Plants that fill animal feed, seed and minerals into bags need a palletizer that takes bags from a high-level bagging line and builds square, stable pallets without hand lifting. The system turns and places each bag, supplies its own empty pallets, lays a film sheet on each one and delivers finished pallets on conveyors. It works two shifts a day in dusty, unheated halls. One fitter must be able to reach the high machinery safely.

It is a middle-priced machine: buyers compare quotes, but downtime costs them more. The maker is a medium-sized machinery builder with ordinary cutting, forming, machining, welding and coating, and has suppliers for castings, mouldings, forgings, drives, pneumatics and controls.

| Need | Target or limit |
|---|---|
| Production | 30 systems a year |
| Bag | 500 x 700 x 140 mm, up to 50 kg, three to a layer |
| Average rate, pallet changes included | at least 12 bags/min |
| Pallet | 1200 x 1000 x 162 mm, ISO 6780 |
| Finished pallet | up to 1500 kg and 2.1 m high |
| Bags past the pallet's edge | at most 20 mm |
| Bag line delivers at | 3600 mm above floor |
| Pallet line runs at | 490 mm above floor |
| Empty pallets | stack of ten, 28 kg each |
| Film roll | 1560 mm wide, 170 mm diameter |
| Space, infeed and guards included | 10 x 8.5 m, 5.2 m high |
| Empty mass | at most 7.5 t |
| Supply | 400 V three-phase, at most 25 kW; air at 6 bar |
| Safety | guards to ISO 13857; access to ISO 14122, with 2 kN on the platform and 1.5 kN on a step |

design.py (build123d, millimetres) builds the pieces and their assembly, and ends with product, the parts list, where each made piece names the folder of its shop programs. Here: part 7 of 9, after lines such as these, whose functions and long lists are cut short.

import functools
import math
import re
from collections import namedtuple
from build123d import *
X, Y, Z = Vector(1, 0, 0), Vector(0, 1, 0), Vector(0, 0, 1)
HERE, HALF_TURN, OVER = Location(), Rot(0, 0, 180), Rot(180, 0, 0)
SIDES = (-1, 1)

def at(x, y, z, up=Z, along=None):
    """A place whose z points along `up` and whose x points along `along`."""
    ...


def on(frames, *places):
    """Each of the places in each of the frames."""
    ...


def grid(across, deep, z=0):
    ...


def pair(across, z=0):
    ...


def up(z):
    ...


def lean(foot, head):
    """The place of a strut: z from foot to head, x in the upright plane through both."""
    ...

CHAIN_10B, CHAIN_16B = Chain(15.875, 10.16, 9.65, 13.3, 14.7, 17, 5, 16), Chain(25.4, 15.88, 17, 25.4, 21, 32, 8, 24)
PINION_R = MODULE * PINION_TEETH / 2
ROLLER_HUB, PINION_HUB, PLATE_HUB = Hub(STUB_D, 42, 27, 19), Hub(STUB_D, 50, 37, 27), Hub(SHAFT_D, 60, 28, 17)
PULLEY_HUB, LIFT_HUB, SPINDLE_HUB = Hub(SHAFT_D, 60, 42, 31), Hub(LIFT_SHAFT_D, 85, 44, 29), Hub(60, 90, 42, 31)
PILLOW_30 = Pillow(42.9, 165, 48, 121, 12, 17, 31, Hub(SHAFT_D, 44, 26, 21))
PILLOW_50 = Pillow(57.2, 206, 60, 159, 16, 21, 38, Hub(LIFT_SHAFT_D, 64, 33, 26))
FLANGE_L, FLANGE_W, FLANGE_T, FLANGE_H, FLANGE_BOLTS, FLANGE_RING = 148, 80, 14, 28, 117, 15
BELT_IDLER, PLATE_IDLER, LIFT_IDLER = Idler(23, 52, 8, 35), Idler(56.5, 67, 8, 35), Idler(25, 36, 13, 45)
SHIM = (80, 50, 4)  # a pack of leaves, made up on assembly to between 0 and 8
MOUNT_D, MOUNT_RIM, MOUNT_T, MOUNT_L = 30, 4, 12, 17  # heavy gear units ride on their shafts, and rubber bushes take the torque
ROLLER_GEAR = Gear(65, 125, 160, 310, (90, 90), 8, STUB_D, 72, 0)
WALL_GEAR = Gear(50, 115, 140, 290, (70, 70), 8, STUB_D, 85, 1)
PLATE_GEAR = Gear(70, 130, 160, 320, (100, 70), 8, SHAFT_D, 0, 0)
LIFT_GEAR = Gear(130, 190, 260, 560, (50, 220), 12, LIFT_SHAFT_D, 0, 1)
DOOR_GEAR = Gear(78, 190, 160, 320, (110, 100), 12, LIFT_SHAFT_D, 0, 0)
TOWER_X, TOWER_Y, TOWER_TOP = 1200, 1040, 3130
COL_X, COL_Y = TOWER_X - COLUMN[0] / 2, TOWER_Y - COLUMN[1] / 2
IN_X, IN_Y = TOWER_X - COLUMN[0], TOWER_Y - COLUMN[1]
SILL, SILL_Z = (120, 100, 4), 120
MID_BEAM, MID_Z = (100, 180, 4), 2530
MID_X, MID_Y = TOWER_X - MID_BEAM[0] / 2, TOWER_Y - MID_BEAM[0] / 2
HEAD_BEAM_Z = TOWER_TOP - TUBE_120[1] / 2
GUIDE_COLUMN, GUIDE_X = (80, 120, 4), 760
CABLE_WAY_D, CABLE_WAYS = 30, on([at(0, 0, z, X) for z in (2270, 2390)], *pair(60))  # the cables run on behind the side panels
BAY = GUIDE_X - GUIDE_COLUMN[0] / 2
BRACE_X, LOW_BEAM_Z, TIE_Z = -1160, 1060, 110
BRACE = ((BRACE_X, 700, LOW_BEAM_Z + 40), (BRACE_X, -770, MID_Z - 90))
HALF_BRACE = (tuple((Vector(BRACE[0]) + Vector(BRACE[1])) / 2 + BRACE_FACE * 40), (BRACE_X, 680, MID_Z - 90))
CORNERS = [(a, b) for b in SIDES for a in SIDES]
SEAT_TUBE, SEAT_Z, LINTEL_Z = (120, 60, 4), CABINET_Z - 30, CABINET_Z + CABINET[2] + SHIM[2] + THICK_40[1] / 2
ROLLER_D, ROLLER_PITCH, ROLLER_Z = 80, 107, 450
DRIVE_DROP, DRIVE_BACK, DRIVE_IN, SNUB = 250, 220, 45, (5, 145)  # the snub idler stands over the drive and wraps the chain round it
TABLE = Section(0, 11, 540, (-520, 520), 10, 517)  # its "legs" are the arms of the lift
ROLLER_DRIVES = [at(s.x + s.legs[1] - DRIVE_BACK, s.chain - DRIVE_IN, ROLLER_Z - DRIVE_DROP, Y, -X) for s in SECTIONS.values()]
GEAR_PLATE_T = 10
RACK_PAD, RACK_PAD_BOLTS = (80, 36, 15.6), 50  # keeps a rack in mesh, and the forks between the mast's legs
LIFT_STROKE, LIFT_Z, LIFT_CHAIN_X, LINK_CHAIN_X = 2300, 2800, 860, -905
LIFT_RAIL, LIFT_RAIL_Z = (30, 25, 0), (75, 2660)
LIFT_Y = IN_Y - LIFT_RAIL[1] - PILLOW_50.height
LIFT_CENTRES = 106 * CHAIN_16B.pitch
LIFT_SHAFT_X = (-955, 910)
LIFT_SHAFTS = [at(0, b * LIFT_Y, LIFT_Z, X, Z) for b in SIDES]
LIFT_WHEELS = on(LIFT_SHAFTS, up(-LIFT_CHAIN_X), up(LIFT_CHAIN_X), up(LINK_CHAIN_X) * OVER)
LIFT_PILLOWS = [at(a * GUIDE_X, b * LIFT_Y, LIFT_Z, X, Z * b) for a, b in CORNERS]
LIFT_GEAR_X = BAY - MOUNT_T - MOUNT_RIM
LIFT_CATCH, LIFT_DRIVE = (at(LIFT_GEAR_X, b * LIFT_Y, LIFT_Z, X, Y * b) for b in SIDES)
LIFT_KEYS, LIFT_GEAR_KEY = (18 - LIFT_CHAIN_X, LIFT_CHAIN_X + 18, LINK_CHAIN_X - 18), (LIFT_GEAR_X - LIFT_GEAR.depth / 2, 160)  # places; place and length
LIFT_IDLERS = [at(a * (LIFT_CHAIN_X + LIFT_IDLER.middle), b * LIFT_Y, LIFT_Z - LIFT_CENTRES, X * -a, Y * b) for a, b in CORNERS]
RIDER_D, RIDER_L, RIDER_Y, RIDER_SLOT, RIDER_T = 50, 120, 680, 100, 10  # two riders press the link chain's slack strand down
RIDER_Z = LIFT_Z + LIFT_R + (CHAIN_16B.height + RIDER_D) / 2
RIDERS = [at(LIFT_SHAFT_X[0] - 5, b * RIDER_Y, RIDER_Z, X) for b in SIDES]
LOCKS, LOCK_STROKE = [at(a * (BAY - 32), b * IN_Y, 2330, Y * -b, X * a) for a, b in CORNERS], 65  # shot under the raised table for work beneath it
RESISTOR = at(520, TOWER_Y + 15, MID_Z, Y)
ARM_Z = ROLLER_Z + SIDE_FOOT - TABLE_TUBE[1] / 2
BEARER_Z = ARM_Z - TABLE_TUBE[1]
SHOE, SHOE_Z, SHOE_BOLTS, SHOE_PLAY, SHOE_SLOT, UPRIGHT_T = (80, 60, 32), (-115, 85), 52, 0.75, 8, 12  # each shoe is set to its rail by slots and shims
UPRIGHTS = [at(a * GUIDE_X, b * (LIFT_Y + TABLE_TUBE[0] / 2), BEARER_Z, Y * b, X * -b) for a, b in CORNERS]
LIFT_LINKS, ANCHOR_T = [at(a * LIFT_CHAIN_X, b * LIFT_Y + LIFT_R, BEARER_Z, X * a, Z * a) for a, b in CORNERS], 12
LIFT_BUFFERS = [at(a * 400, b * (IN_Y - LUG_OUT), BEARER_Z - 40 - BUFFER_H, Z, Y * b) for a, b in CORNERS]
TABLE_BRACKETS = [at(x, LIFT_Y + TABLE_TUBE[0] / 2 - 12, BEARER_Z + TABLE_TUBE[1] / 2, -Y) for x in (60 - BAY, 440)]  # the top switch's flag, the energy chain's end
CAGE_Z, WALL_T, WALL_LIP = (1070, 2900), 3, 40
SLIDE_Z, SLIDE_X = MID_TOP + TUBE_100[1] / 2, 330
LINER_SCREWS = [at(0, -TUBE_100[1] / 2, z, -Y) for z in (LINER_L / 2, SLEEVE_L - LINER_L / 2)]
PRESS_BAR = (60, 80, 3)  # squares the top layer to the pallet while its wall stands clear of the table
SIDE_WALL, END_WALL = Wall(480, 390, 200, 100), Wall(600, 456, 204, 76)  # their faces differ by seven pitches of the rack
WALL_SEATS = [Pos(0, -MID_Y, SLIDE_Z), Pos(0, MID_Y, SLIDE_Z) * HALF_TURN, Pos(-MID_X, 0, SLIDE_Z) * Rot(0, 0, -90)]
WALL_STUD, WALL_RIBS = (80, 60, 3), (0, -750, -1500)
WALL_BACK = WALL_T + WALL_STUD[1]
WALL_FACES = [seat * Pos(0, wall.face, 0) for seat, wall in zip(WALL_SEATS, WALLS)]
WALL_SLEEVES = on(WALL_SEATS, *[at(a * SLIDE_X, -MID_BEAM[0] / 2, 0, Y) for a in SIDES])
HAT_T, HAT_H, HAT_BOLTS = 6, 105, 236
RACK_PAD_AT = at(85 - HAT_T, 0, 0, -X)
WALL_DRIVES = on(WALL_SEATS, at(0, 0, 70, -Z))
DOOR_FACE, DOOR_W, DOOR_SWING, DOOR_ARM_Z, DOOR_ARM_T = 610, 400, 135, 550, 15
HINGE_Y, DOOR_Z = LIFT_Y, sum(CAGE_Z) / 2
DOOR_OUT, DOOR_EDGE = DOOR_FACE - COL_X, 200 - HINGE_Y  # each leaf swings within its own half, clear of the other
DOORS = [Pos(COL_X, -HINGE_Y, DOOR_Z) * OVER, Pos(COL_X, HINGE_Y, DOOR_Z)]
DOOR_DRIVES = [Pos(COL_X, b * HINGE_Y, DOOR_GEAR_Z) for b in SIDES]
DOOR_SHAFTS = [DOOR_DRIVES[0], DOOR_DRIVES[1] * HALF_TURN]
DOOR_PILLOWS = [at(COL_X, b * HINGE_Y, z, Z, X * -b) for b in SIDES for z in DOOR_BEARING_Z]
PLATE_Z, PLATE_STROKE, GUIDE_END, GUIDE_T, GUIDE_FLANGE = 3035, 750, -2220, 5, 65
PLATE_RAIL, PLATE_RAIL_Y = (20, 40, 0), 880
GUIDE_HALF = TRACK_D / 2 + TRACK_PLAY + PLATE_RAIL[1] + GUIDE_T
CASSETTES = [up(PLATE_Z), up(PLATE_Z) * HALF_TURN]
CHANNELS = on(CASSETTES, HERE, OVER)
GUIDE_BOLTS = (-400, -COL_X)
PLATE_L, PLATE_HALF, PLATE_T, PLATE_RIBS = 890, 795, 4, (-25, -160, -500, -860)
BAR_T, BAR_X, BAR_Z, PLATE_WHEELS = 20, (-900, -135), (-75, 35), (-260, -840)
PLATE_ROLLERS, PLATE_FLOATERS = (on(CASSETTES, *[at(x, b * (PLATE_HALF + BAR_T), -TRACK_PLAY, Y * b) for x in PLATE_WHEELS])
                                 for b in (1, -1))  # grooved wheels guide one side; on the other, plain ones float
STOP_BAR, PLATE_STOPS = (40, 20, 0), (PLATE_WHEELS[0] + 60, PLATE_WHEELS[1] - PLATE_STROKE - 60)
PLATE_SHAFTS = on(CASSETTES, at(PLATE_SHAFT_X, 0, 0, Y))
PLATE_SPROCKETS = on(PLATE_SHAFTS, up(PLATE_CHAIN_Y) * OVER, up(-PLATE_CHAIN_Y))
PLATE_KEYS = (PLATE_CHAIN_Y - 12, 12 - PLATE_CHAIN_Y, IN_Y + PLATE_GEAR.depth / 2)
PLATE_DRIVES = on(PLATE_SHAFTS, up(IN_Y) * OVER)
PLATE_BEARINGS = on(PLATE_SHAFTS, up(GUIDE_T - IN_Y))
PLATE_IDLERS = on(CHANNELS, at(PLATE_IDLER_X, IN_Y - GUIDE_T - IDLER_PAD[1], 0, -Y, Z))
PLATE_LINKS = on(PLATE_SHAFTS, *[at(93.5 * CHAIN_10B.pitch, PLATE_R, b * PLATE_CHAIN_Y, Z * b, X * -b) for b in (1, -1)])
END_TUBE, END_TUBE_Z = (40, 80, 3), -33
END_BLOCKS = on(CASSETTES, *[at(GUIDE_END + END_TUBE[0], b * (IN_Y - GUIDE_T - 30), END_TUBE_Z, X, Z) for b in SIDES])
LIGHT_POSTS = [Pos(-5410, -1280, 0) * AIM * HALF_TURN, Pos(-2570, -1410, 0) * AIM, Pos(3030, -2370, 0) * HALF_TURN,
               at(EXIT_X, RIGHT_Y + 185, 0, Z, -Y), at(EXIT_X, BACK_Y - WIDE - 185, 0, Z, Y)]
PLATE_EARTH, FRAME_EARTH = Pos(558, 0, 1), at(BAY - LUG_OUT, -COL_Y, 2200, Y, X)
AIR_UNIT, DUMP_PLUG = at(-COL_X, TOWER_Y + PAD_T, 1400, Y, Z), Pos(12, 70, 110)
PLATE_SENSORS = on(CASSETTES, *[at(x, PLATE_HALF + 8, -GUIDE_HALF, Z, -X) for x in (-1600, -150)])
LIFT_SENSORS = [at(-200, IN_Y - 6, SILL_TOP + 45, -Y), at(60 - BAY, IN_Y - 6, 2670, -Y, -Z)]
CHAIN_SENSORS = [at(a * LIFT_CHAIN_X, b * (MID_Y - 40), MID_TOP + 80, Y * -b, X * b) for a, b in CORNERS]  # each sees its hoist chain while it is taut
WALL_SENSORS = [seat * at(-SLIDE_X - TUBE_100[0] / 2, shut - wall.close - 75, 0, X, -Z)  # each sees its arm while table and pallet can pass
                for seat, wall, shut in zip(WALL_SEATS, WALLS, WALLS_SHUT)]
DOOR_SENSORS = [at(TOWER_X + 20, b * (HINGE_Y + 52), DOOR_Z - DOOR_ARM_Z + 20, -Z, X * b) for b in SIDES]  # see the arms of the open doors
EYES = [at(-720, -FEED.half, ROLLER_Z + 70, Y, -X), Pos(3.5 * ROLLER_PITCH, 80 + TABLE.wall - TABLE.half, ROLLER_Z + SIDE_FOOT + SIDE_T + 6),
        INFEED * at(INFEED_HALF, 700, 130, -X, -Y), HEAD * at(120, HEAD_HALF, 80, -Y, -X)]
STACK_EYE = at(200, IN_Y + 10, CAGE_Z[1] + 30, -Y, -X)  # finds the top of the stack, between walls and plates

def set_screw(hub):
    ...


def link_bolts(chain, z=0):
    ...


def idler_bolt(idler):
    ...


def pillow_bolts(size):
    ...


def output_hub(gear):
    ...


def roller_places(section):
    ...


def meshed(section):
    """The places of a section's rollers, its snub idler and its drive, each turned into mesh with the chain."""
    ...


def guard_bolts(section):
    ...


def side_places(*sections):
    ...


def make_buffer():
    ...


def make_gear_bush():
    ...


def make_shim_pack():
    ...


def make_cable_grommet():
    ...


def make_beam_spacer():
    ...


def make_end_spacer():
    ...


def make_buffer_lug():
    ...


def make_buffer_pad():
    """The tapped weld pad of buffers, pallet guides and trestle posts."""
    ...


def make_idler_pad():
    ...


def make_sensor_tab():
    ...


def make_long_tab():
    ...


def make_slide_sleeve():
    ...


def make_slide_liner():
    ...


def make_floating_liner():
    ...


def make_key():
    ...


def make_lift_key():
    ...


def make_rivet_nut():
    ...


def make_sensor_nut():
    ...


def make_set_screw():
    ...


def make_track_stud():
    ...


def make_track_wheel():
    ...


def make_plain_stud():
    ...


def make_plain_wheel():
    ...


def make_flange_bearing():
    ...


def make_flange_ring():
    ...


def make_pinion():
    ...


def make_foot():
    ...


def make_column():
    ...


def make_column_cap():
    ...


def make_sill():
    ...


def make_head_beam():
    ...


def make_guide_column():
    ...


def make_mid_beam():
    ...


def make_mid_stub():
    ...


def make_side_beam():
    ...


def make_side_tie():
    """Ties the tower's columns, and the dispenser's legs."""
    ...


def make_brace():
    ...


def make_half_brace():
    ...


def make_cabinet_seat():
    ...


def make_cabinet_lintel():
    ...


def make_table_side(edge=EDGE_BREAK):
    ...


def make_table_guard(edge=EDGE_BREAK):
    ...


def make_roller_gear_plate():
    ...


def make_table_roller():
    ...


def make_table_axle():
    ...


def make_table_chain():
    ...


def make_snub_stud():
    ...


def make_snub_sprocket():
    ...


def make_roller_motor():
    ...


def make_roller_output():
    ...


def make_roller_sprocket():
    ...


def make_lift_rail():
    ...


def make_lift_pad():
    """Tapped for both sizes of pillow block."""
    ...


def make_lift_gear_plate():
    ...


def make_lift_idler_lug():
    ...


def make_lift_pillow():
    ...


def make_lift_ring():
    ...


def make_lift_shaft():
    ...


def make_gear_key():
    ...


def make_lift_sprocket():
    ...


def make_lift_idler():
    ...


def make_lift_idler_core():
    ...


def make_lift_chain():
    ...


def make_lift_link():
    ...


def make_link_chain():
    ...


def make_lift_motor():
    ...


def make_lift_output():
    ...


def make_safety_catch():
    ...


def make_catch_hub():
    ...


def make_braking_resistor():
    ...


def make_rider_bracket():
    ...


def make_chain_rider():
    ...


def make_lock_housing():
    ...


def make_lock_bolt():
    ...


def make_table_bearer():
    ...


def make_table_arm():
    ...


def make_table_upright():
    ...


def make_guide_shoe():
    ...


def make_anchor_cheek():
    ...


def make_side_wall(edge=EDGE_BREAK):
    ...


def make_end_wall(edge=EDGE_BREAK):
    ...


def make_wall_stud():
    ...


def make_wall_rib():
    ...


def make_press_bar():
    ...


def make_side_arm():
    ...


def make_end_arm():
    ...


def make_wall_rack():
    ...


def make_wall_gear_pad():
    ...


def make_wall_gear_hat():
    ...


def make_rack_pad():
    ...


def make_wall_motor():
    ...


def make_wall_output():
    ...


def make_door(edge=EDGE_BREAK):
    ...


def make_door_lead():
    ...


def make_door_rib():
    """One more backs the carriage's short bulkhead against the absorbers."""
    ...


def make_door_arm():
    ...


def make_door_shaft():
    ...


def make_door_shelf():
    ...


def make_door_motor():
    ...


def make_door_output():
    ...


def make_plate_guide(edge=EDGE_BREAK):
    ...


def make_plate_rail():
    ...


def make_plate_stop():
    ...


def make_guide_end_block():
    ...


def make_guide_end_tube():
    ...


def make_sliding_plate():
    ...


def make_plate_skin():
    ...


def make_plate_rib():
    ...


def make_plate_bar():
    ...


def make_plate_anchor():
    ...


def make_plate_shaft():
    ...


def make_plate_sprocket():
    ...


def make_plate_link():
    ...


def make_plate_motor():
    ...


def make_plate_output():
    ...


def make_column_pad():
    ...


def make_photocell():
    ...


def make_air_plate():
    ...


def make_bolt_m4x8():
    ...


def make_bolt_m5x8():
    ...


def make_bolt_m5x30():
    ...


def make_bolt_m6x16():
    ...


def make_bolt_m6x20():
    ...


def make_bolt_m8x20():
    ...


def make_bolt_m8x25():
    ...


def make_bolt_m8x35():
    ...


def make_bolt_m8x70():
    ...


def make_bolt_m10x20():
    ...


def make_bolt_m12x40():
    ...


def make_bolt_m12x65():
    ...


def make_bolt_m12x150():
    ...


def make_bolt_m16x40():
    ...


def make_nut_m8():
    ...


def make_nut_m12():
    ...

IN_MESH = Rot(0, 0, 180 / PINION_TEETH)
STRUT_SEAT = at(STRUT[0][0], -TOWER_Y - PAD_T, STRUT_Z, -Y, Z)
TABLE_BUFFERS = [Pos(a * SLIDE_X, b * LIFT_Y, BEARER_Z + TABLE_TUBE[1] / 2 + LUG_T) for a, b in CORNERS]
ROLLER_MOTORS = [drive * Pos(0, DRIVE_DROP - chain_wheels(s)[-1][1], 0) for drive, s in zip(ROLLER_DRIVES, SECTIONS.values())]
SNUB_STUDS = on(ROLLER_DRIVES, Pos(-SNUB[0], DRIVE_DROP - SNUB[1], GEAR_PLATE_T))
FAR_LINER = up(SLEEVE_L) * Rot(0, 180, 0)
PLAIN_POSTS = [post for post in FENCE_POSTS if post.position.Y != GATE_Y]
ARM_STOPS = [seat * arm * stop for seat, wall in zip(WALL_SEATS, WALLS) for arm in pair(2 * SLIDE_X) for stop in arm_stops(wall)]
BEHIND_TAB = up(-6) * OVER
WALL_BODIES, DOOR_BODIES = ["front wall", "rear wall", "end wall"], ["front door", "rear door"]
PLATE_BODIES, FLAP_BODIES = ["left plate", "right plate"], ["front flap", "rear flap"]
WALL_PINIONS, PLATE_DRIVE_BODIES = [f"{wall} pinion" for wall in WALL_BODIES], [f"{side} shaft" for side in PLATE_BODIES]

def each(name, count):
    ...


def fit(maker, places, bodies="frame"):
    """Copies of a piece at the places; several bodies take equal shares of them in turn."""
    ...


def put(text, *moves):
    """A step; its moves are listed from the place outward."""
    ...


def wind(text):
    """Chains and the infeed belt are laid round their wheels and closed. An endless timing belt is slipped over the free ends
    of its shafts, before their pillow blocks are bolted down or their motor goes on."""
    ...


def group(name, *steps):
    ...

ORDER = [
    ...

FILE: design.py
    group("sheet dispenser",
          put("@dispenser frame"), put("Cheek stay 1", Z * 30), put("Bolt M8x25 25-26", Y * -40), put("Bolt M8x25 27-28", Y * 40),
          put("Clamp cylinder 1, Clamp rod 1", X * 47, Y * -40, X * 500), put("Clamp cylinder 2, Clamp rod 2", X * 47, Y * 40, X * 500),
          put("Bolt M6x12 6-7 10-11", X * -70), put("Bolt M6x12 8-9 12-13", X * -20, Z * 500), put("@film clamp", Z * 60),
          put("Bolt M8x16 32-33", X * -60, Z * 500), put("Flange bearing 7, Flange ring 7", X * -40, Z * 500), put("Bolt M12x40 45-46", Y * -70),
          put("Nut M12 40", Y * 20, X * 70, Z * 500), put("Nut M12 41", Y * 100, X * 500), put("Nip roller 1", Y * 70),
          put("Set screw 50", X * 40, Z * 500), put("Cradle axle 1, Cradle roller 1", X * -30, Z * 500),
          put("Cutter barrel 1, Cutter slide 1", Z * -80, X * -500), put("Knife 1", X * 90), put("Bolt M6x12 14-15", Z * 30),
          put("Bolt M6x20 25-26", Y * 50), put("Nip motor 1, Nip output 1", Y * 160), put("Set screw 51", X * 40),
          put("Bolt M8x20 39 41", Y * -30, Z * 500), put("Bolt M8x20 40 42", Y * -150, X * 500), put("Cradle axle 2, Cradle roller 2", Z * 50),
          put("@guide roller", Z * 50), put("Bolt M8x20 43 45 47", Y * -50), put("Bolt M8x20 44 46 48", Y * 50), put("Bolt M6x20 23-24", Y * -50),
          put("Film roll 1", Z * 40), put("@hood", Z * 80), put("Bolt M6x20 27 29", Y * -50), put("Bolt M6x20 28 30", Y * 50),
          put("Nut M6 3", Y * -20, Z * -50, X * -500), put("Nut M6 4", Y * 20, Z * -50, X * -500), put("Nut M6 5", Y * -10, X * -10, Z * -500),
          put("Nut M6 6", Y * 30, X * -10, Z * -500), put("Rivet nut 65-68", Y * -40), put("Junction box 1-2", Y * -30),
          put("Bolt M6x20 31-34", Y * -50)),
    *[group(f"fence post {k}", put(f"Fence foot {k}"), put(f"Fence post {k}", Z * 30)) for k in range(1, len(PLAIN_POSTS) + 1)],
    group("gate frame",
          put("Fence post 20"), put("Gate header 1", Z * 60), put("Fence post 21", Z * 80), put("Fence foot 20-21", Z * -30),
          put("Gate header 2", Z * 60)),
    *[group(f"post {k}", put(f"Light post foot {k}"), put(f"Light post {k}", Z * 30), put(f"Light post cap {k}", Z * 30))
      for k in range(1, len(LIGHT_POSTS) + 1)],
    group("console 1",
          put("Button console 1"), put("Button plate 1", Y * -30), put("Bolt M6x12 18-27", Vector(-1.81, -39.96, 0)),
          put("Nut M6 7-16", Vector(1.81, 39.96, 0)), put("Stop button 2", Vector(-3.18, -69.93, 0)),
          put("Push button 1-4", Vector(-3.18, -69.93, 0)), put("Button nut 2 7-10", Vector(1.81, 39.96, 0))),
    group("light post 1",
          put("@post 1"), put("Rivet nut 190-191 210-211", Vector(39.96, -1.81, 0)), put("Rivet nut 192-193", Vector(-39.96, 1.81, 0)),
          put("@console 1", Vector(-6.35, -139.86, 0)), put("Light curtain 1", Y * -50), put("Bolt M6x16 48-49", Vector(49.95, -2.27, 0)),
          put("Bolt M6x16 50-51", Vector(-49.95, 2.27, 0)), put("Bolt M6x20 57-58", Vector(49.95, -2.27, 0))),
    group("console 2",
          put("Console 1"), put("Stop button 3", Vector(3.18, 69.93, 0)), put("Button nut 3", Vector(-1.81, -39.96, 0))),
    group("light post 2",
          put("@post 2"), put("Rivet nut 194-195 212-213", Vector(-39.96, 1.81, 0)), put("Rivet nut 196-197", Vector(39.96, -1.81, 0)),
          put("@console 2", Vector(6.35, 139.86, 0)), put("Light curtain 2", Y * 50), put("Bolt M6x16 52-53", Vector(-49.95, 2.27, 0)),
          put("Bolt M6x16 54-55", Vector(49.95, -2.27, 0)), put("Bolt M6x20 59-60", Vector(-49.95, 2.27, 0))),
    group("console 3",
          put("Button console 2"), put("Button plate 2", Y * -30), put("Bolt M6x12 28-37", Y * -40), put("Nut M6 17-26", Y * 40),
          put("Stop button 4", Y * -70), put("Push button 5-8", Y * -70), put("Button nut 4 11-14", Y * 40)),
    group("light post 3",
          put("@post 3"), put("Rivet nut 198-199", X * 40), put("Rivet nut 200-201", X * -40), put("@console 3", Y * -140),
          put("Bolt M6x16 56-57", X * 50), put("Bolt M6x16 58-59", X * -50)),
    group("console 4",
          put("Console 2"), put("Stop button 5", X * 70), put("Button nut 5", X * -40)),
    group("light post 4",
          put("@post 4"), put("Rivet nut 202-203 214-215", Y * 40), put("Rivet nut 204-205", Y * -40), put("@console 4", X * 140),
          put("Light curtain 3", Y * 50), put("Bolt M6x16 60-61", Y * 50), put("Bolt M6x16 62-63", Y * -50), put("Bolt M6x20 61-62", Y * 50)),
    group("console 5",
          put("Console 3"), put("Stop button 6", X * -70), put("Button nut 6", X * 40)),
    group("light post 5",
          put("@post 5"), put("Rivet nut 206-207 216-217", Y * -40), put("Rivet nut 208-209", Y * 40), put("@console 5", X * -140),
          put("Light curtain 4", Y * -50), put("Bolt M6x16 64-65", Y * -50), put("Bolt M6x16 66-67", Y * 50), put("Bolt M6x20 63-64", Y * -50)),
    group("cabinet stand",
          put("Line stand 1"), put("Line stand plate 1", Z * -30), put("Line stand plate 2", Z * 30)),
    group("line doors",
          put("Line doors 1"), put("Line screen 1", X * -30), put("Main switch 2", X * -100), put("Bolt M6x12 42-45", X * -40),
          put("Stop button 7, Push button 9-11", X * -70), put("Button nut 15-18", X * 40)),
    group("line cabinet",
          put("@cabinet stand"), put("Line cabinet 1", Z * 30), put("Cable gland 14-16, Mains gland 2-3", Z * -40),
          put("Bolt M6x12 38-41", Z * 50, X * -500), put("@line doors", X * -30), put("Rivet nut 218-223", X * -40), put("Stand cover 1", X * -30),
          put("Bolt M6x16 68-73", X * -50)),
    put("@tower"), put("Buffer 1-4", Z * 40), put("Gear bush 1-8", X * -20, Z * 500), put("Gear bush 9-16", Z * -20, X * 500),
    put("Cable grommet 1 3 5 7 9 11 13 15", X * 10, Y * -500), put("Cable grommet 2 4 6 8 10 12 14 16", X * -10, Y * -500),
    put("Slide liner 2, Floating liner 2", Y * 40, Z * 1000), put("Lift idler core 1-4, Lift idler 1-4", Z * 70),
    put("Bolt M12x65 1 3", X * 80, Z * 500), put("Bolt M12x65 2 4", X * -80, Z * 500), put("@lift table", Z * 150, X * -2500),
    put("@lift shaft 1", Y * -850, Z * 500), put("@lift shaft 2", Y * 850, Z * 500), put("Rivet nut 37-38", Z * 20, Y * -500),
    put("Rivet nut 39-40", Z * -20, Y * -500), put("@control cabinet", Y * 190), put("Slide liner 6, Floating liner 6", X * 60),
    put("@cage wall 3", X * 520), put("@cage wall 1", Y * 490, Z * 2500), put("Slide liner 4, Floating liner 4", Y * -40, Z * 1000),
    put("@cage wall 2", Y * -490, Z * 2500), put("@wall drive 1", Z * 40, Y * -500), put("@wall drive 2", Z * 40, Y * 500),
    put("@cage door 1", Y * 100, Z * 500), put("@cage door 2", Y * -100, Z * 500), put("Door motor 1-2, Door output 1-2", Z * -220, X * 500),
    put("Slide liner 1, Floating liner 1", Y * -60), put("Slide liner 3, Floating liner 3", Y * 60), put("Slide liner 5, Floating liner 5", X * -60),
    put("Bolt M4x8 1 3", Z * 10, Y * -500), put("Bolt M4x8 2 4 6 8-12", Z * 30), put("Bolt M4x8 5 7", Z * 10, Y * 500),
    put("Guide shoe 2 4", Z * -289, Y * -500), put("Guide shoe 1 3", Z * -89, Y * -500), put("Guide shoe 6 8", Z * -289, Y * -2000),
    put("Guide shoe 5 7", Z * -89, Y * -2000), put("Shim pack 1 5", Z * 60, X * -500), put("Shim pack 2 4 6 8", X * 30),
    put("Shim pack 3 7", Z * 60, X * 500), put("Bolt M8x35 1-2 5-6", Y * 190, Z * 3000), put("Bolt M8x35 3-4", Y * 40, X * -500),
    put("Bolt M8x35 7-8", Y * 40, X * 500), put("Bolt M8x35 9-10 13-14", Y * -190, Z * 3000), put("Bolt M8x35 11-12", Y * -40, X * -500),
    put("Bolt M8x35 15", Y * -40, X * 500), put("Bolt M8x35 16", Y * -80, X * 500), put("Bolt M16x40 1 3", Y * 50, Z * 500),
    put("Bolt M16x40 2", Y * 80, X * -500), put("Bolt M16x40 4", Y * 80, X * 500), put("Bolt M16x40 5", Y * -80, X * -500),
    put("Bolt M16x40 6 8", Y * -50, Z * 500), put("Bolt M16x40 7", Y * -80, X * 500), put("Bolt M12x40 1-8", X * 60),
    put("Lift link 1", Y * 30, X * -500), wind("Lift chain 1"), put("Lift link 2", Y * 30, X * 500), wind("Lift chain 2"),
    put("Lift link 3", Y * 50), wind("Lift chain 3"), put("Lift link 4", Y * 50), wind("Lift chain 4"), wind("Link chain 1"),
    put("Chain rider 1-2", Z * 30), put("Bolt M12x150 1-2", X * -170), put("Nut M12 1-2", X * 40), put("Bolt M8x70 1-2 5-6", X * -100),
    put("Bolt M8x70 3-4 7-8", X * 100), put("Nut M8 1-2", X * 20, Z * 3000), put("Nut M8 5-6", X * 14, Y * 500),
    put("Nut M8 3-4", X * -20, Z * 3000), put("Nut M8 7-8", X * -14, Z * 500), put("Rivet nut 1-12", Z * 40), put("Bolt M6x16 1-12", Z * 50),
    put("@wall drive 3", Z * 60), put("Bolt M8x20 13-14", Z * 30, Y * -500), put("Bolt M8x20 15-16", Z * 30, Y * 500), put("Bolt M8x20 17", Z * 50),
    put("Bolt M8x20 18", Z * 30, X * -500), put("Bolt M16x40 9", Y * 40, X * -500), put("Bolt M16x40 10", Y * 40, X * 500),
    put("Bolt M16x40 11-12", Y * 40, Z * 500), put("Bolt M16x40 13", Y * -40, X * 500), put("Bolt M16x40 14", Y * -40, X * -500),
    put("Bolt M16x40 15-16", Y * -40, Z * 500), put("Set screw 21", Y * 10, X * -500), put("Set screw 22", Y * -10, X * -500),
    put("Bolt M12x40 9-11 13-14 16", Z * 40, X * 500), put("Bolt M12x40 12 15", Z * 60), put("@plate cassette 1-2", Z * 200),
    put("Bolt M12x150 3-4 9-10", Y * -290, Z * 500), put("Bolt M12x150 5-8", Y * 290, Z * 500), put("Nut M12 7-8 13-14", Y * 40),
    put("Nut M12 9-12", Y * -40), put("@gantry", Z * 30), put("Bolt M16x140 1-3", Z * 170), put("Bolt M16x140 4", Z * 150, Y * -2500),
    put("Bolt M8x16 3", Y * 120, X * -500), put("Bolt M6x16 13-14", Z * 60, Y * -500), put("Shim pack 9-10", Y * -40),
    put("Bolt M6x20 21-22", Z * -60, Y * -500), put("@cabinet door", Y * -60), put("Touch screen 1", Y * -80), put("Main switch 1", Y * -100),
    put("Bolt M6x12 2-5", Y * -40), put("Rivet nut 41-64", Y * -40), put("Side panel 1-2", Y * -30), put("@lower panel", Y * -30),
    put("Upper panel 1", Y * -30), put("Bolt M6x16 15-38", Y * -50), put("@platform", Y * -30), put("Bolt M12x150 11-12", Y * -180),
    put("Bolt M12x150 13-15", Y * -160, Z * -50, Y * -1000), put("Nut M12 17 21", Y * 30, Z * 1500), put("Nut M12 18-20", Y * 30, Z * 500),
    put("Bolt M10x20 3", Y * -50), put("Bolt M10x20 4", Y * -30, X * -2500), put("@ladder", X * -30), put("Bolt M10x90 1-2", X * -110),
    put("Nut M10 1-2", X * 30, Z * -40, X * -500), put("@infeed stand", Y * 30), put("Bolt M12x150 16 19", Y * 180),
    put("Bolt M12x150 17-18", Y * 300, Z * 1500), put("Nut M12 30-32", Y * -30, Z * 500), put("Nut M12 33", Y * -30, Z * 1500),
    put("@infeed", Y * 3000), put("Bolt M8x16 20", Z * 20, X * -500), put("Bolt M8x16 21", Z * 20, X * 500), put("Bolt M8x16 22", Z * 20, X * -500),
    put("Bolt M8x16 23", Z * 20, X * 500), put("@conveyor 1", Z * 150, X * 1000), put("@conveyor 2", X * -30), put("@separator", Z * 30),
    put("@conveyor 3", Y * -30), put("@sheet dispenser", Z * 30), put("Rivet nut 69-70", X * 20, Z * 500), put("Rivet nut 71-72", X * -20, Z * 500),
    put("Rivet nut 73-74", Y * -20, Z * 500), put("Rivet nut 75-76", X * 40), put("Wire tray 1-2", Z * 110), put("Wire tray 3", Y * -150, Z * 500),
    put("Wire tray 4", X * 30), put("Bolt M6x20 35-36", X * 30, Z * 500), put("Bolt M6x20 37-38", X * -30, Z * 500),
    put("Bolt M6x20 39-40", Y * -30, Z * 500), put("Bolt M6x20 41-42", X * 50), put("Proximity switch 1-3", X * 40),
    put("Proximity switch 4", Z * -20, Y * -3000), put("Proximity switch 5 7", Z * -510, X * 1500), put("Proximity switch 6", Z * -20, Y * -500),
    put("Proximity switch 8-9", Y * 80), put("Sensor nut 9-11", X * 30), put("Sensor nut 12", Z * -160, Y * -3000),
    put("Sensor nut 13", Z * -80, X * 80, Y * 500), put("Sensor nut 14", Z * -160, Y * -500), put("Sensor nut 15", Z * -80, X * -80, Y * -500),
    put("Sensor nut 16-17", Y * 30), put("Proximity switch 19-21", Y * -50), put("Sensor nut 27-29", Y * -30),
    put("Proximity switch 10-11", Y * -60), put("Proximity switch 12-13 16", Y * 60), put("Proximity switch 14", X * -30),
    put("Proximity switch 15", X * 20, Y * 500), put("Proximity switch 17-18", Z * 20, Y * -500), put("Photocell 8", Y * 30),
    put("Sensor nut 8 20-21 24", Y * 90), put("Sensor nut 18-19", Y * -70), put("Sensor nut 22", X * -90), put("Sensor nut 23", X * 80, Y * 500),
    put("Sensor nut 25-26", Z * 80, Y * -500), put("Braking resistor 1", X * 30), put("Bolt M10x20 1", Y * 100),
    put("Bolt M10x20 2", Y * 20, X * 500), put("Rivet nut 188", X * 20, Y * 500), put("Rivet nut 189", X * 20, Y * -500),
    put("Stop box 2, Stop knob 2", Y * 30), put("Bolt M6x20 55", X * 20, Y * 500), put("Bolt M6x20 56", X * 20, Y * -500),
    put("Signal foot 1, Blue lamp 1, Red lamp 1", Z * 30), put("Bolt M6x12 16-17", Z * 40), put("Air service unit 1", Y * 30),
    put("Bolt M6x20 43-44", Y * 50), put("Valve block 2", Y * 30), put("Bolt M6x20 45-46", Y * 50), put("@fence post 1-4", Z * 30),
    put("@fence post 5", Z * 40), put("@fence post 6-8", Z * 30), put("@fence post 9", X * 30), put("@fence post 10", Z * 30),
    put("@fence post 11", Y * 30), put("@fence post 12", Z * 30), put("@fence post 13", X * 30), put("@fence post 14", Y * -30),
    put("@fence post 15-19", Z * 30), put("@gate frame", Z * 30), put("Post plug 1-9 11 13-14 17-21", Z * 30),
    put("Post plug 10 12 16", Z * 20, Y * -500), put("Post plug 15", Z * 20, Y * 500), put("Rivet nut 113 115 117 119 121 123", X * 30),
    put("Rivet nut 114 116 118 120 122 124", X * -30), put("Rivet nut 125 127 129 179-181 186", Y * 30),
    put("Rivet nut 126 128 130", Y * -20, Z * 500), put("Rivet nut 182-184", X * -20, Y * -500), put("Rivet nut 185", Y * 20, X * 500),
    put("Rivet nut 187", Y * 20, Z * 500), put("Rivet nut 77 79 81 83 85 87 89 91 93 95 97 99", X * 20, Z * 500),
    put("Rivet nut 143 145 147 161 163 165", X * 40), put("Rivet nut 78 84 90 146 150 162", X * -20, Z * 2000),
    put("Rivet nut 80 86 92 152 164", X * -20, Z * 1000), put("Rivet nut 82 88 94 154 166", X * -20, Z * 500),
    put("Rivet nut 96", X * -20, Z * 50, Y * 2500), put("Rivet nut 98 100", X * -20, Y * 2500), put("Rivet nut 101", Y * 20, Z * 500),
    put("Rivet nut 103 105 133 135 157 159 167 169", Y * 40), put("Rivet nut 102 108 132 138", Y * -20, Z * 2000),
    put("Rivet nut 104 110 134 140", Y * -20, Z * 1000), put("Rivet nut 106 112 136 142", Y * -20, Z * 500),
    put("Rivet nut 107 131 137", Y * 20, Z * 2000), put("Rivet nut 109 139", Y * 20, Z * 1000), put("Rivet nut 111 141", Y * 20, Z * 500),
    put("Rivet nut 144", X * -20, Z * 3000), put("Rivet nut 148", X * -20, Z * 1500), put("Rivet nut 149", X * 20, Z * 2000),
    put("Rivet nut 151", X * 20, Z * 1000), put("Rivet nut 153", X * 20, Z * 500), put("Rivet nut 155", Y * 20, X * -4500),
    put("Rivet nut 156", Y * -20, Z * 3000), put("Rivet nut 158", Y * -20, Z * 2500), put("Rivet nut 160", Y * -20, Z * 1500),
    put("Rivet nut 168", Y * -30, X * 500), put("Rivet nut 170", Y * -20, X * -4500), put("Rivet nut 171-176", Y * -40),
    put("Rivet nut 177-178", X * -40), put("Wide panel 1-3", Y * 60), put("Wide panel 4", Y * -70, X * -6000), put("Wide panel 5-6", X * -60),
    put("Medium panel 1-2", X * -60), put("Medium panel 3", Y * -60), put("Narrow panel 1", Y * 60), put("Narrow panel 2", X * -530, Y * -1500),
    put("Narrow panel 3", Y * -60), put("Overhead panel 1", X * -180, Y * -3000), put("Bolt M6x35 9 11 13", X * 50, Y * -3500),
    put("Bolt M6x35 10", X * -50, Y * -3000), put("Bolt M6x35 12", X * -500, Y * -500), put("Bolt M6x35 14 20 76 78 80 94 96 98", X * -50, Y * -500),
    put("Bolt M6x35 15 27 29 31", X * 40, Y * -20, Z * 500), put("Bolt M6x35 17", X * 700, Y * -500), put("Bolt M6x35 21", X * 40, Y * -500),
    put("Bolt M6x35 16 18", X * -50, Y * -3500), put("Bolt M6x35 19 75 77 79 85 93 95 97", X * 50, Y * -500),
    put("Bolt M6x35 22 24 26", X * -100, Y * -500), put("Bolt M6x35 23 25", X * 50, Y * -4500), put("Bolt M6x35 28", X * -50, Y * -50, X * 500),
    put("Bolt M6x35 30 32", X * -40, Y * -40, X * 500), put("Bolt M6x35 33 37", Y * 50, X * 7000), put("Bolt M6x35 34 36 38", Y * -50, X * 6000),
    put("Bolt M6x35 35", Y * 60, X * 500), put("Bolt M6x35 39 41 43", Y * 40, X * 20, Z * 500), put("Bolt M6x35 40 42 44", Y * -40, X * 20, Z * 500),
    put("Bolt M6x35 63 65 67", Y * 50, X * 2500), put("Bolt M6x35 64 68", Y * -50, X * 2500), put("Bolt M6x35 66", Y * -50, X * 3000),
    put("Bolt M6x35 69 71 73", Y * 40, X * 20, Z * 500), put("Bolt M6x35 70 72 74", Y * -40, X * 20, Z * 500),
    put("Bolt M6x35 81", X * 150, Y * -500), put("Bolt M6x35 83", X * 250, Y * -500), put("Bolt M6x35 82", X * -200, Y * -500),
    put("Bolt M6x35 84 86", X * -100, Y * -500), put("Bolt M6x35 87", Y * 40, X * 80, Y * -500), put("Bolt M6x35 88", Y * -40, X * 20, Z * 500),
    put("Bolt M6x35 89 91", Y * 40, X * 80, Y * -500), put("Bolt M6x35 90 92", Y * -40, X * 20, Z * 500), put("Bolt M6x35 100", Y * -200, X * 500),
    put("Bolt M6x35 99", Y * 50, X * 50, Z * 2500), put("Bolt M6x35 101", Y * 50, X * 50, Z * 1500), put("Bolt M6x35 102", Y * -200, X * 500),
    put("Wide panel 7", Y * -50, X * 500), put("Wide panel 8-9", Z * 30), put("Bolt M6x35 45 47 49", X * 40, Y * -60, X * 500),
    put("Bolt M6x35 46 52 54 56", X * -40, Y * -20, Z * 500), put("Bolt M6x35 48 50", X * -150, Y * -500),
    put("Bolt M6x35 51 53 55", X * 40, Y * -20, Z * 500), put("Bolt M6x35 57 59 61", Y * 40, X * 500), put("Bolt M6x35 58 60 62", Y * -40, X * 500),
    put("Kick plate 1", Z * 30), put("Fence filler 1", Y * -30), put("Cable channel 3", X * 30), put("Bolt M6x16 39-41", Y * 40),
    put("Bolt M6x16 42-44", X * -20, Y * -500), put("Bolt M6x16 45-47", Y * 20, X * 500), put("Gate switch 1", Y * -30),
    put("Gate hinge 1-2, Gate 1", Y * -110), put("Stop box 1, Stop knob 1", X * -30), put("Bolt M6x20 47-52", Y * -50),
    put("Bolt M6x20 53-54", X * -50), put("@light post 1-5", Z * 30), put("@line cabinet", Z * 30), put("Pallet 1", Y * -980),
    put("Pallet 2", Z * 30), put("Pallet 3", Z * 30), put("Pallet 4", Z * 30), put("Pallet 5", Z * 30), put("Pallet 6", X * 1150),
    put("Pallet 7", X * 1170), put("Bag 1-2", Z * 30), put("Bag 3", X * -730),
]

if __name__ == "__main__":
    assembly = Compound(children=[
        # tower
        *fit(make_foot, [Pos(a * COL_X, b * COL_Y, 0) for a, b in CORNERS]),  # Foot
        *fit(make_column, on([HERE, HALF_TURN], *[Pos(a * COL_X, -COL_Y, 0) for a in SIDES])),  # Column
        *fit(make_column_cap, [Pos(a * COL_X, b * COL_Y, TOWER_TOP) for a, b in CORNERS]),  # Column cap
        *fit(make_sill, [Pos(0, b * COL_Y, SILL_Z) for b in SIDES]),  # Sill
        *fit(make_guide_column, [Pos(a * GUIDE_X, b * COL_Y, 0) for a, b in CORNERS]),  # Guide column
        *fit(make_head_beam, [Pos(0, b * COL_Y, HEAD_BEAM_Z) for b in SIDES]),  # Head beam
        *fit(make_beam_spacer, on(CHANNELS, *[at(x, COL_Y, 0, Y) for x in GUIDE_BOLTS])),  # Beam spacer
        *fit(make_mid_beam, [Pos(0, b * MID_Y, MID_Z) for b in SIDES]),  # Mid beam
        *fit(make_mid_stub, [Pos(a * (IN_X + BAY + GUIDE_COLUMN[0]) / 2, b * MID_Y, MID_Z) for a, b in CORNERS]),  # Mid stub
        *fit(make_side_beam, [Pos(-MID_X, 0, MID_Z)]),  # Side beam
        *fit(make_side_tie, [Pos(BRACE_X, 0, TIE_Z), Pos(-BRACE_X, 0, TIE_Z), Pos(BRACE_X, 0, LOW_BEAM_Z)]),  # Side tie
        *fit(make_brace, [lean(*BRACE)]),  # Brace
        *fit(make_half_brace, [lean(*HALF_BRACE)]),  # Half brace
        *fit(make_cabinet_seat, [Pos(0, -COL_Y, SEAT_Z)]),  # Cabinet seat
        *fit(make_cabinet_lintel, [Pos(0, 20 - TOWER_Y, LINTEL_Z)]),  # Cabinet lintel
        *fit(make_lift_rail, [Pos(a * GUIDE_X, b * (IN_Y - LIFT_RAIL[1] / 2), 0) for a, b in CORNERS]),  # Lift rail
        *fit(make_lift_pad, on(LIFT_PILLOWS + DOOR_PILLOWS, at(0, -PILLOW_50.height, 0, Y))),  # Lift pad
        *fit(make_lift_gear_plate, on([LIFT_DRIVE, LIFT_CATCH], up(MOUNT_RIM))),  # Lift gear plate
        *fit(make_rider_bracket, [at(LIFT_SHAFT_X[0] - 5 - RIDER_T / 2, b * RIDER_Y, RIDER_Z, X * b, Y * b) for b in SIDES]),  # Rider bracket
        *fit(make_lock_housing, LOCKS),  # Lock housing
        *fit(make_lock_bolt, LOCKS, each("table lock", 4)),  # Lock bolt
        *fit(make_lift_idler_lug, LIFT_IDLERS),  # Lift idler lug
        *fit(make_buffer_lug, LIFT_BUFFERS),  # Buffer lug
        *fit(make_slide_sleeve, WALL_SLEEVES),  # Slide sleeve
        *fit(make_wall_gear_pad, on(WALL_DRIVES, up(HAT_H) * OVER)),  # Wall gear pad
        *fit(make_door_shelf, on(DOOR_SHAFTS, up(MOUNT_RIM))),  # Door shelf
        *fit(make_column_pad, [STRUT_SEAT, RESISTOR]),  # Column pad
        *fit(make_air_plate, [AIR_UNIT]),  # Air plate
        *fit(make_buffer_lug, [FRAME_EARTH]),  # Buffer lug
        *fit(make_sensor_tab, LIFT_SENSORS + CHAIN_SENSORS + DOOR_SENSORS),  # Sensor tab
        *fit(make_long_tab, WALL_SENSORS),  # Long tab
        *fit(make_gear_bush, on([LIFT_DRIVE, LIFT_CATCH], *grid(*LIFT_GEAR.bolts)) + on(DOOR_DRIVES, *grid(*DOOR_GEAR.bolts))),  # Gear bush
        *fit(make_cable_grommet, on(on(on(Pos(0, -COL_Y, 0), *pair(2 * GUIDE_X)), *CABLE_WAYS), *on([HERE, OVER], up(GUIDE_COLUMN[0] / 2)))),  # Cable grommet
        # lift table
        *fit(make_buffer, LIFT_BUFFERS),  # Buffer
        *fit(make_slide_liner, on(WALL_SLEEVES[::2], HERE, FAR_LINER)),  # Slide liner
        *fit(make_floating_liner, on(WALL_SLEEVES[1::2], HERE, FAR_LINER)),  # Floating liner
        *fit(make_bolt_m4x8, on(WALL_SLEEVES, *LINER_SCREWS)),  # Bolt M4x8
        *fit(make_lift_idler_core, LIFT_IDLERS),  # Lift idler core
        *fit(make_lift_idler, on(LIFT_SHAFTS, *[Pos(-LIFT_CENTRES, 0, a * LIFT_CHAIN_X) for a in SIDES]), each("lift idler", 4)),  # Lift idler
        *fit(make_bolt_m12x65, on(LIFT_IDLERS, idler_bolt(LIFT_IDLER))),  # Bolt M12x65
        *fit(make_table_bearer, [Pos(0, b * LIFT_Y, BEARER_Z) for b in SIDES], "lift"),  # Table bearer
        *fit(make_table_arm, [Pos(x, 0, ARM_Z) for x in TABLE.legs], "lift"),  # Table arm
        *fit(make_roller_gear_plate, ROLLER_DRIVES[3:], "lift"),  # Roller gear plate
        *fit(make_table_side, side_places(TABLE), "lift"),  # Table side
        *fit(make_table_upright, UPRIGHTS, "lift"),  # Table upright
        *fit(make_anchor_cheek, on(LIFT_LINKS, up(CHAIN_16B.link / 2), up(-CHAIN_16B.link / 2 - ANCHOR_T)), "lift"),  # Anchor cheek
        *fit(make_buffer_pad, TABLE_BUFFERS, "lift"),  # Buffer pad
        *fit(make_sensor_tab, EYES[1:2], "lift"),  # Sensor tab
        *fit(make_sensor_tab, on(TABLE_BRACKETS, Pos(0, 20, 6) * HALF_TURN), "lift"),  # Sensor tab
        *fit(make_buffer, TABLE_BUFFERS, "lift"),  # Buffer
        *fit(make_roller_motor, ROLLER_MOTORS[3:], "lift"),  # Roller motor
        *fit(make_roller_output, [meshed(TABLE)[-1] * up(TABLE.chain - DRIVE_IN)], "table drive"),  # Roller output
        *fit(make_roller_sprocket, [meshed(TABLE)[-1] * up(TABLE.chain)], "table drive"),  # Roller sprocket
        *fit(make_set_screw, [meshed(TABLE)[-1] * up(TABLE.chain) * set_screw(ROLLER_HUB)], "table drive"),  # Set screw
        *fit(make_bolt_m8x25, on(ROLLER_MOTORS[3], *grid(*ROLLER_GEAR.bolts, GEAR_PLATE_T)), "lift"),  # Bolt M8x25
        *fit(make_snub_stud, SNUB_STUDS[3:], "lift"),  # Snub stud
        *fit(make_snub_sprocket, [meshed(TABLE)[-2] * up(TABLE.chain)], "table snub"),  # Snub sprocket
        *fit(make_table_axle, [at(x, 0, ROLLER_Z, Y) for x in roller_places(TABLE)], "lift"),  # Table axle
        *fit(make_table_roller, meshed(TABLE)[:-2], each("table roller", TABLE.rollers)),  # Table roller
        *fit(make_table_chain, [at(0, TABLE.chain, ROLLER_Z, Y)], "lift"),  # Table chain
        *fit(make_table_guard, side_places(TABLE)[1:], "lift"),  # Table guard
        *fit(make_bolt_m5x8, on(side_places(TABLE)[1], *guard_bolts(TABLE)), "lift"),  # Bolt M5x8
        *fit(make_photocell, EYES[1:2], "lift"),  # Photocell
        *fit(make_sensor_nut, on(EYES[1:2], BEHIND_TAB), "lift"),  # Sensor nut
        *fit(make_shim_pack, on(UPRIGHTS, *[Pos(0, z, UPRIGHT_T) for z in SHOE_Z]), "lift"),  # Shim pack
        *fit(make_guide_shoe, on(UPRIGHTS, *[Pos(0, z, UPRIGHT_T + SHIM[2]) for z in SHOE_Z]), "lift"),  # Guide shoe
        *fit(make_bolt_m8x35, on(on(UPRIGHTS, *[Pos(0, z, 0) * OVER for z in SHOE_Z]), *pair(SHOE_BOLTS)), "lift"),  # Bolt M8x35
        # lift drive
        *fit(make_lift_shaft, LIFT_SHAFTS, ["front lift shaft", "lift shaft"]),  # Lift shaft
        *fit(make_gear_key, on(LIFT_SHAFTS, up(LIFT_GEAR_KEY[0])), ["front lift shaft", "lift shaft"]),  # Gear key
        *fit(make_lift_motor, [LIFT_DRIVE]),  # Lift motor
        *fit(make_lift_output, [LIFT_SHAFTS[1] * up(LIFT_GEAR_X)], "lift shaft"),  # Lift output
        *fit(make_safety_catch, [LIFT_CATCH]),  # Safety catch
        *fit(make_catch_hub, [LIFT_SHAFTS[0] * up(LIFT_GEAR_X)], "front lift shaft"),  # Catch hub
        *fit(make_set_screw, on(LIFT_SHAFTS, up(LIFT_GEAR_X) * set_screw(output_hub(LIFT_GEAR))), ["front lift shaft", "lift shaft"]),  # Set screw
        *fit(make_lift_pillow, LIFT_PILLOWS),  # Lift pillow
        *fit(make_lift_ring, LIFT_PILLOWS, ["front lift shaft", "lift shaft"]),  # Lift ring
        *fit(make_set_screw, on(LIFT_PILLOWS, set_screw(PILLOW_50.ring)), ["front lift shaft", "lift shaft"]),  # Set screw
        *fit(make_lift_key, on(LIFT_SHAFTS, *map(up, LIFT_KEYS[:3])), ["front lift shaft", "lift shaft"]),  # Lift key
        *fit(make_lift_sprocket, LIFT_WHEELS, ["front lift shaft", "lift shaft"]),  # Lift sprocket
        *fit(make_set_screw, on(LIFT_WHEELS, set_screw(LIFT_HUB)), ["front lift shaft", "lift shaft"]),  # Set screw
        *fit(make_bolt_m16x40, on(LIFT_PILLOWS, *pillow_bolts(PILLOW_50))),  # Bolt M16x40
        *fit(make_bolt_m12x40, on([LIFT_DRIVE, LIFT_CATCH], *grid(*LIFT_GEAR.bolts, MOUNT_L))),  # Bolt M12x40
        *fit(make_braking_resistor, [RESISTOR]),  # Braking resistor
        *fit(make_bolt_m10x20, on(RESISTOR, *pair(200, 8))),  # Bolt M10x20
        *fit(make_lift_chain, on(LIFT_SHAFTS, up(-LIFT_CHAIN_X), up(LIFT_CHAIN_X))),  # Lift chain

        *fit(make_link_chain, [LIFT_SHAFTS[1] * up(LINK_CHAIN_X)]),  # Link chain
        *fit(make_chain_rider, RIDERS),  # Chain rider
        *fit(make_bolt_m12x150, on(RIDERS, OVER * up(RIDER_T))),  # Bolt M12x150
        *fit(make_nut_m12, on(RIDERS, up(RIDER_L))),  # Nut M12
        *fit(make_lift_link, LIFT_LINKS, "lift"),  # Lift link
        *fit(make_bolt_m8x70, on(LIFT_LINKS, *link_bolts(CHAIN_16B, CHAIN_16B.link / 2 + ANCHOR_T)), "lift"),  # Bolt M8x70
        *fit(make_nut_m8, on(on(LIFT_LINKS, *link_bolts(CHAIN_16B, -CHAIN_16B.link / 2 - ANCHOR_T)), OVER), "lift"),  # Nut M8
        # stacking cage
        *fit(make_side_wall, WALL_FACES[:2], WALL_BODIES[:2]),  # Side wall
        *fit(make_end_wall, WALL_FACES[2:], "end wall"),  # End wall
        *fit(make_wall_stud, on(WALL_FACES, *[Pos(a * SLIDE_X, 30 - WALL_BACK, 0) for a in SIDES]), WALL_BODIES),  # Wall stud
        *fit(make_wall_rib, on(WALL_FACES, *[Pos(0, 30 - WALL_BACK, z) for z in WALL_RIBS]), WALL_BODIES),  # Wall rib
        *fit(make_press_bar, on(WALL_FACES[:2], Pos(0, PRESS_BAR[0] / 2, CAGE_Z[1] - SLIDE_Z - PRESS_BAR[1] / 2)), WALL_BODIES[:2]),  # Press bar
        *fit(make_side_arm, on(WALL_SEATS[:2], *pair(2 * SLIDE_X)), WALL_BODIES[:2]),  # Side arm
        *fit(make_end_arm, on(WALL_SEATS[2], *pair(2 * SLIDE_X)), "end wall"),  # End arm
        *fit(make_wall_rack, on(WALL_SEATS[:2], at(PINION_R, SIDE_WALL.face - END_WALL.face, 0, -X, Y)), WALL_BODIES[:2]),  # Wall rack
        *fit(make_wall_rack, on(WALL_SEATS[2], at(PINION_R, 0, 0, -X, Y)), "end wall"),  # Wall rack
        *fit(make_rivet_nut, ARM_STOPS, WALL_BODIES),  # Rivet nut
        *fit(make_bolt_m6x16, ARM_STOPS, WALL_BODIES),  # Bolt M6x16
        *fit(make_wall_gear_hat, on(WALL_DRIVES, OVER)),  # Wall gear hat
        *fit(make_wall_motor, WALL_DRIVES),  # Wall motor
        *fit(make_wall_output, on(WALL_DRIVES, IN_MESH), WALL_PINIONS),  # Wall output
        *fit(make_bolt_m8x20, on(WALL_DRIVES, *grid(*WALL_GEAR.bolts, HAT_T))),  # Bolt M8x20
        *fit(make_pinion, on(WALL_DRIVES, IN_MESH * up(WALL_GEAR.stub - 15) * OVER), WALL_PINIONS),  # Pinion
        *fit(make_set_screw, on(WALL_DRIVES, IN_MESH * up(WALL_GEAR.stub - 15) * OVER * set_screw(PINION_HUB)), WALL_PINIONS),  # Set screw
        *fit(make_rack_pad, on(WALL_SEATS, RACK_PAD_AT)),  # Rack pad
        *fit(make_bolt_m6x20, on(on(WALL_SEATS, RACK_PAD_AT * OVER), *pair(RACK_PAD_BOLTS, HAT_T))),  # Bolt M6x20
        *fit(make_bolt_m8x20, on(on(WALL_DRIVES, OVER), *pair(HAT_BOLTS, HAT_T - HAT_H))),  # Bolt M8x20
        *fit(make_door, on(DOORS, Pos(DOOR_OUT, DOOR_EDGE + DOOR_W / 2, 0)), DOOR_BODIES),  # Door
        *fit(make_door_lead, on(DOORS, *[at(DOOR_OUT, DOOR_EDGE + DOOR_W / 2, z - DOOR_Z, Z * a) for a, z in zip(SIDES, CAGE_Z)]), DOOR_BODIES),  # Door lead
        *fit(make_door_rib, on(DOORS, *[Pos(DOOR_OUT + WALL_T + 20, DOOR_EDGE + DOOR_W / 2, a * DOOR_ARM_Z) for a in SIDES]), DOOR_BODIES),  # Door rib
        *fit(make_door_arm, on(DOORS, up(-DOOR_ARM_Z), up(DOOR_ARM_Z)), DOOR_BODIES),  # Door arm
        *fit(make_door_shaft, DOOR_SHAFTS, DOOR_BODIES),  # Door shaft
        *fit(make_lift_pillow, DOOR_PILLOWS),  # Lift pillow
        *fit(make_lift_ring, DOOR_PILLOWS, DOOR_BODIES),  # Lift ring
        *fit(make_set_screw, on(DOOR_PILLOWS, set_screw(PILLOW_50.ring)), DOOR_BODIES),  # Set screw
        *fit(make_gear_key, on(DOOR_SHAFTS, up(-DOOR_GEAR.depth / 2)), DOOR_BODIES),  # Gear key
        *fit(make_bolt_m16x40, on(DOOR_PILLOWS, *pillow_bolts(PILLOW_50))),  # Bolt M16x40
        *fit(make_door_motor, DOOR_DRIVES),  # Door motor
        *fit(make_door_output, DOOR_SHAFTS, DOOR_BODIES),  # Door output
        *fit(make_set_screw, on(DOOR_SHAFTS, set_screw(output_hub(DOOR_GEAR))), DOOR_BODIES),  # Set screw
        *fit(make_bolt_m12x40, on(DOOR_DRIVES, *grid(*DOOR_GEAR.bolts, MOUNT_L))),  # Bolt M12x40
        # sliding plates
        *fit(make_plate_guide, on(CHANNELS, Pos(0, IN_Y, 0))),  # Plate guide
        *fit(make_plate_rail, on(CHANNELS, *[at(0, PLATE_RAIL_Y, a * (GUIDE_HALF - GUIDE_T - PLATE_RAIL[1] / 2), Z * a) for a in SIDES])),  # Plate rail
        *fit(make_guide_end_block, END_BLOCKS),  # Guide end block
        *fit(make_idler_pad, PLATE_IDLERS),  # Idler pad
        *fit(make_sensor_tab, PLATE_SENSORS + [STACK_EYE]),  # Sensor tab
        *fit(make_plate_shaft, PLATE_SHAFTS, PLATE_DRIVE_BODIES),  # Plate shaft
        *fit(make_key, on(PLATE_SHAFTS, *map(up, PLATE_KEYS)), PLATE_DRIVE_BODIES),  # Key
        *fit(make_plate_sprocket, PLATE_SPROCKETS, PLATE_DRIVE_BODIES),  # Plate sprocket
        *fit(make_set_screw, on(PLATE_SPROCKETS, set_screw(PLATE_HUB)), PLATE_DRIVE_BODIES),  # Set screw
        *fit(make_flange_bearing, PLATE_BEARINGS),  # Flange bearing
        *fit(make_flange_ring, on(PLATE_BEARINGS, up(FLANGE_RING)), PLATE_DRIVE_BODIES),  # Flange ring
        *fit(make_set_screw, on(PLATE_BEARINGS, up(FLANGE_RING) * set_screw(PILLOW_30.ring)), PLATE_DRIVE_BODIES),  # Set screw
        *fit(make_guide_end_tube, on(CASSETTES, Pos(GUIDE_END + END_TUBE[0] / 2, 0, END_TUBE_Z))),  # Guide end tube
        *fit(make_end_spacer, on(END_BLOCKS, *pair(40, -END_TUBE[0] / 2))),  # End spacer
        *fit(make_bolt_m8x70, on(on(END_BLOCKS, OVER), *pair(40, END_TUBE[0]))),  # Bolt M8x70
        *fit(make_bolt_m12x40, on(on(PLATE_BEARINGS, OVER), *pair(FLANGE_BOLTS, GUIDE_T))),  # Bolt M12x40
        *fit(make_nut_m12, on(PLATE_BEARINGS, *pair(FLANGE_BOLTS, FLANGE_T))),  # Nut M12
        *fit(make_plate_motor, PLATE_DRIVES),  # Plate motor
        *fit(make_plate_output, PLATE_DRIVES, PLATE_DRIVE_BODIES),  # Plate output
        *fit(make_set_screw, on(PLATE_DRIVES, set_screw(output_hub(PLATE_GEAR))), PLATE_DRIVE_BODIES),  # Set screw
        *fit(make_bolt_m8x20, on(PLATE_DRIVES, *grid(*PLATE_GEAR.bolts, GUIDE_T))),  # Bolt M8x20
        *fit(make_sliding_plate, on(CASSETTES, up(BAR_Z[0] + 40)), PLATE_BODIES),  # Sliding plate
        *fit(make_plate_rib, on(CASSETTES, *[Pos(x, 0, BAR_Z[0] + 20) for x in PLATE_RIBS]), PLATE_BODIES),  # Plate rib
        *fit(make_plate_bar, on(CASSETTES, at(0, PLATE_HALF + BAR_T, 0, -Y), at(0, -PLATE_HALF, 0, -Y)), PLATE_BODIES),  # Plate bar
        *fit(make_plate_skin, on(CASSETTES, up(BAR_Z[0])), PLATE_BODIES),  # Plate skin
        *fit(make_plate_anchor, on(PLATE_LINKS, up(-CHAIN_10B.link / 2)), PLATE_BODIES),  # Plate anchor
        *fit(make_plate_link, PLATE_LINKS, PLATE_BODIES),  # Plate link
        *fit(make_bolt_m5x30, on(PLATE_LINKS, *link_bolts(CHAIN_10B, CHAIN_10B.link / 2)), PLATE_BODIES),  # Bolt M5x30
        *fit(make_track_stud, PLATE_ROLLERS, PLATE_BODIES),  # Track stud
        *fit(make_track_wheel, PLATE_ROLLERS, [body for side in PLATE_BODIES for body in each(f"{side} wheel", 2)]),  # Track wheel
        *fit(make_plain_stud, PLATE_FLOATERS, PLATE_BODIES),  # Plain stud
        *fit(make_plain_wheel, PLATE_FLOATERS, [body for side in PLATE_BODIES for body in each(f"{side} wheel", 4)[2:]]),  # Plain wheel
        *fit(make_plate_stop, on(CASSETTES, *[Pos(x, b * PLATE_RAIL_Y, GUIDE_T + PLATE_RAIL[1] - GUIDE_HALF)
             for x in PLATE_STOPS for b in SIDES])),  # Plate stop
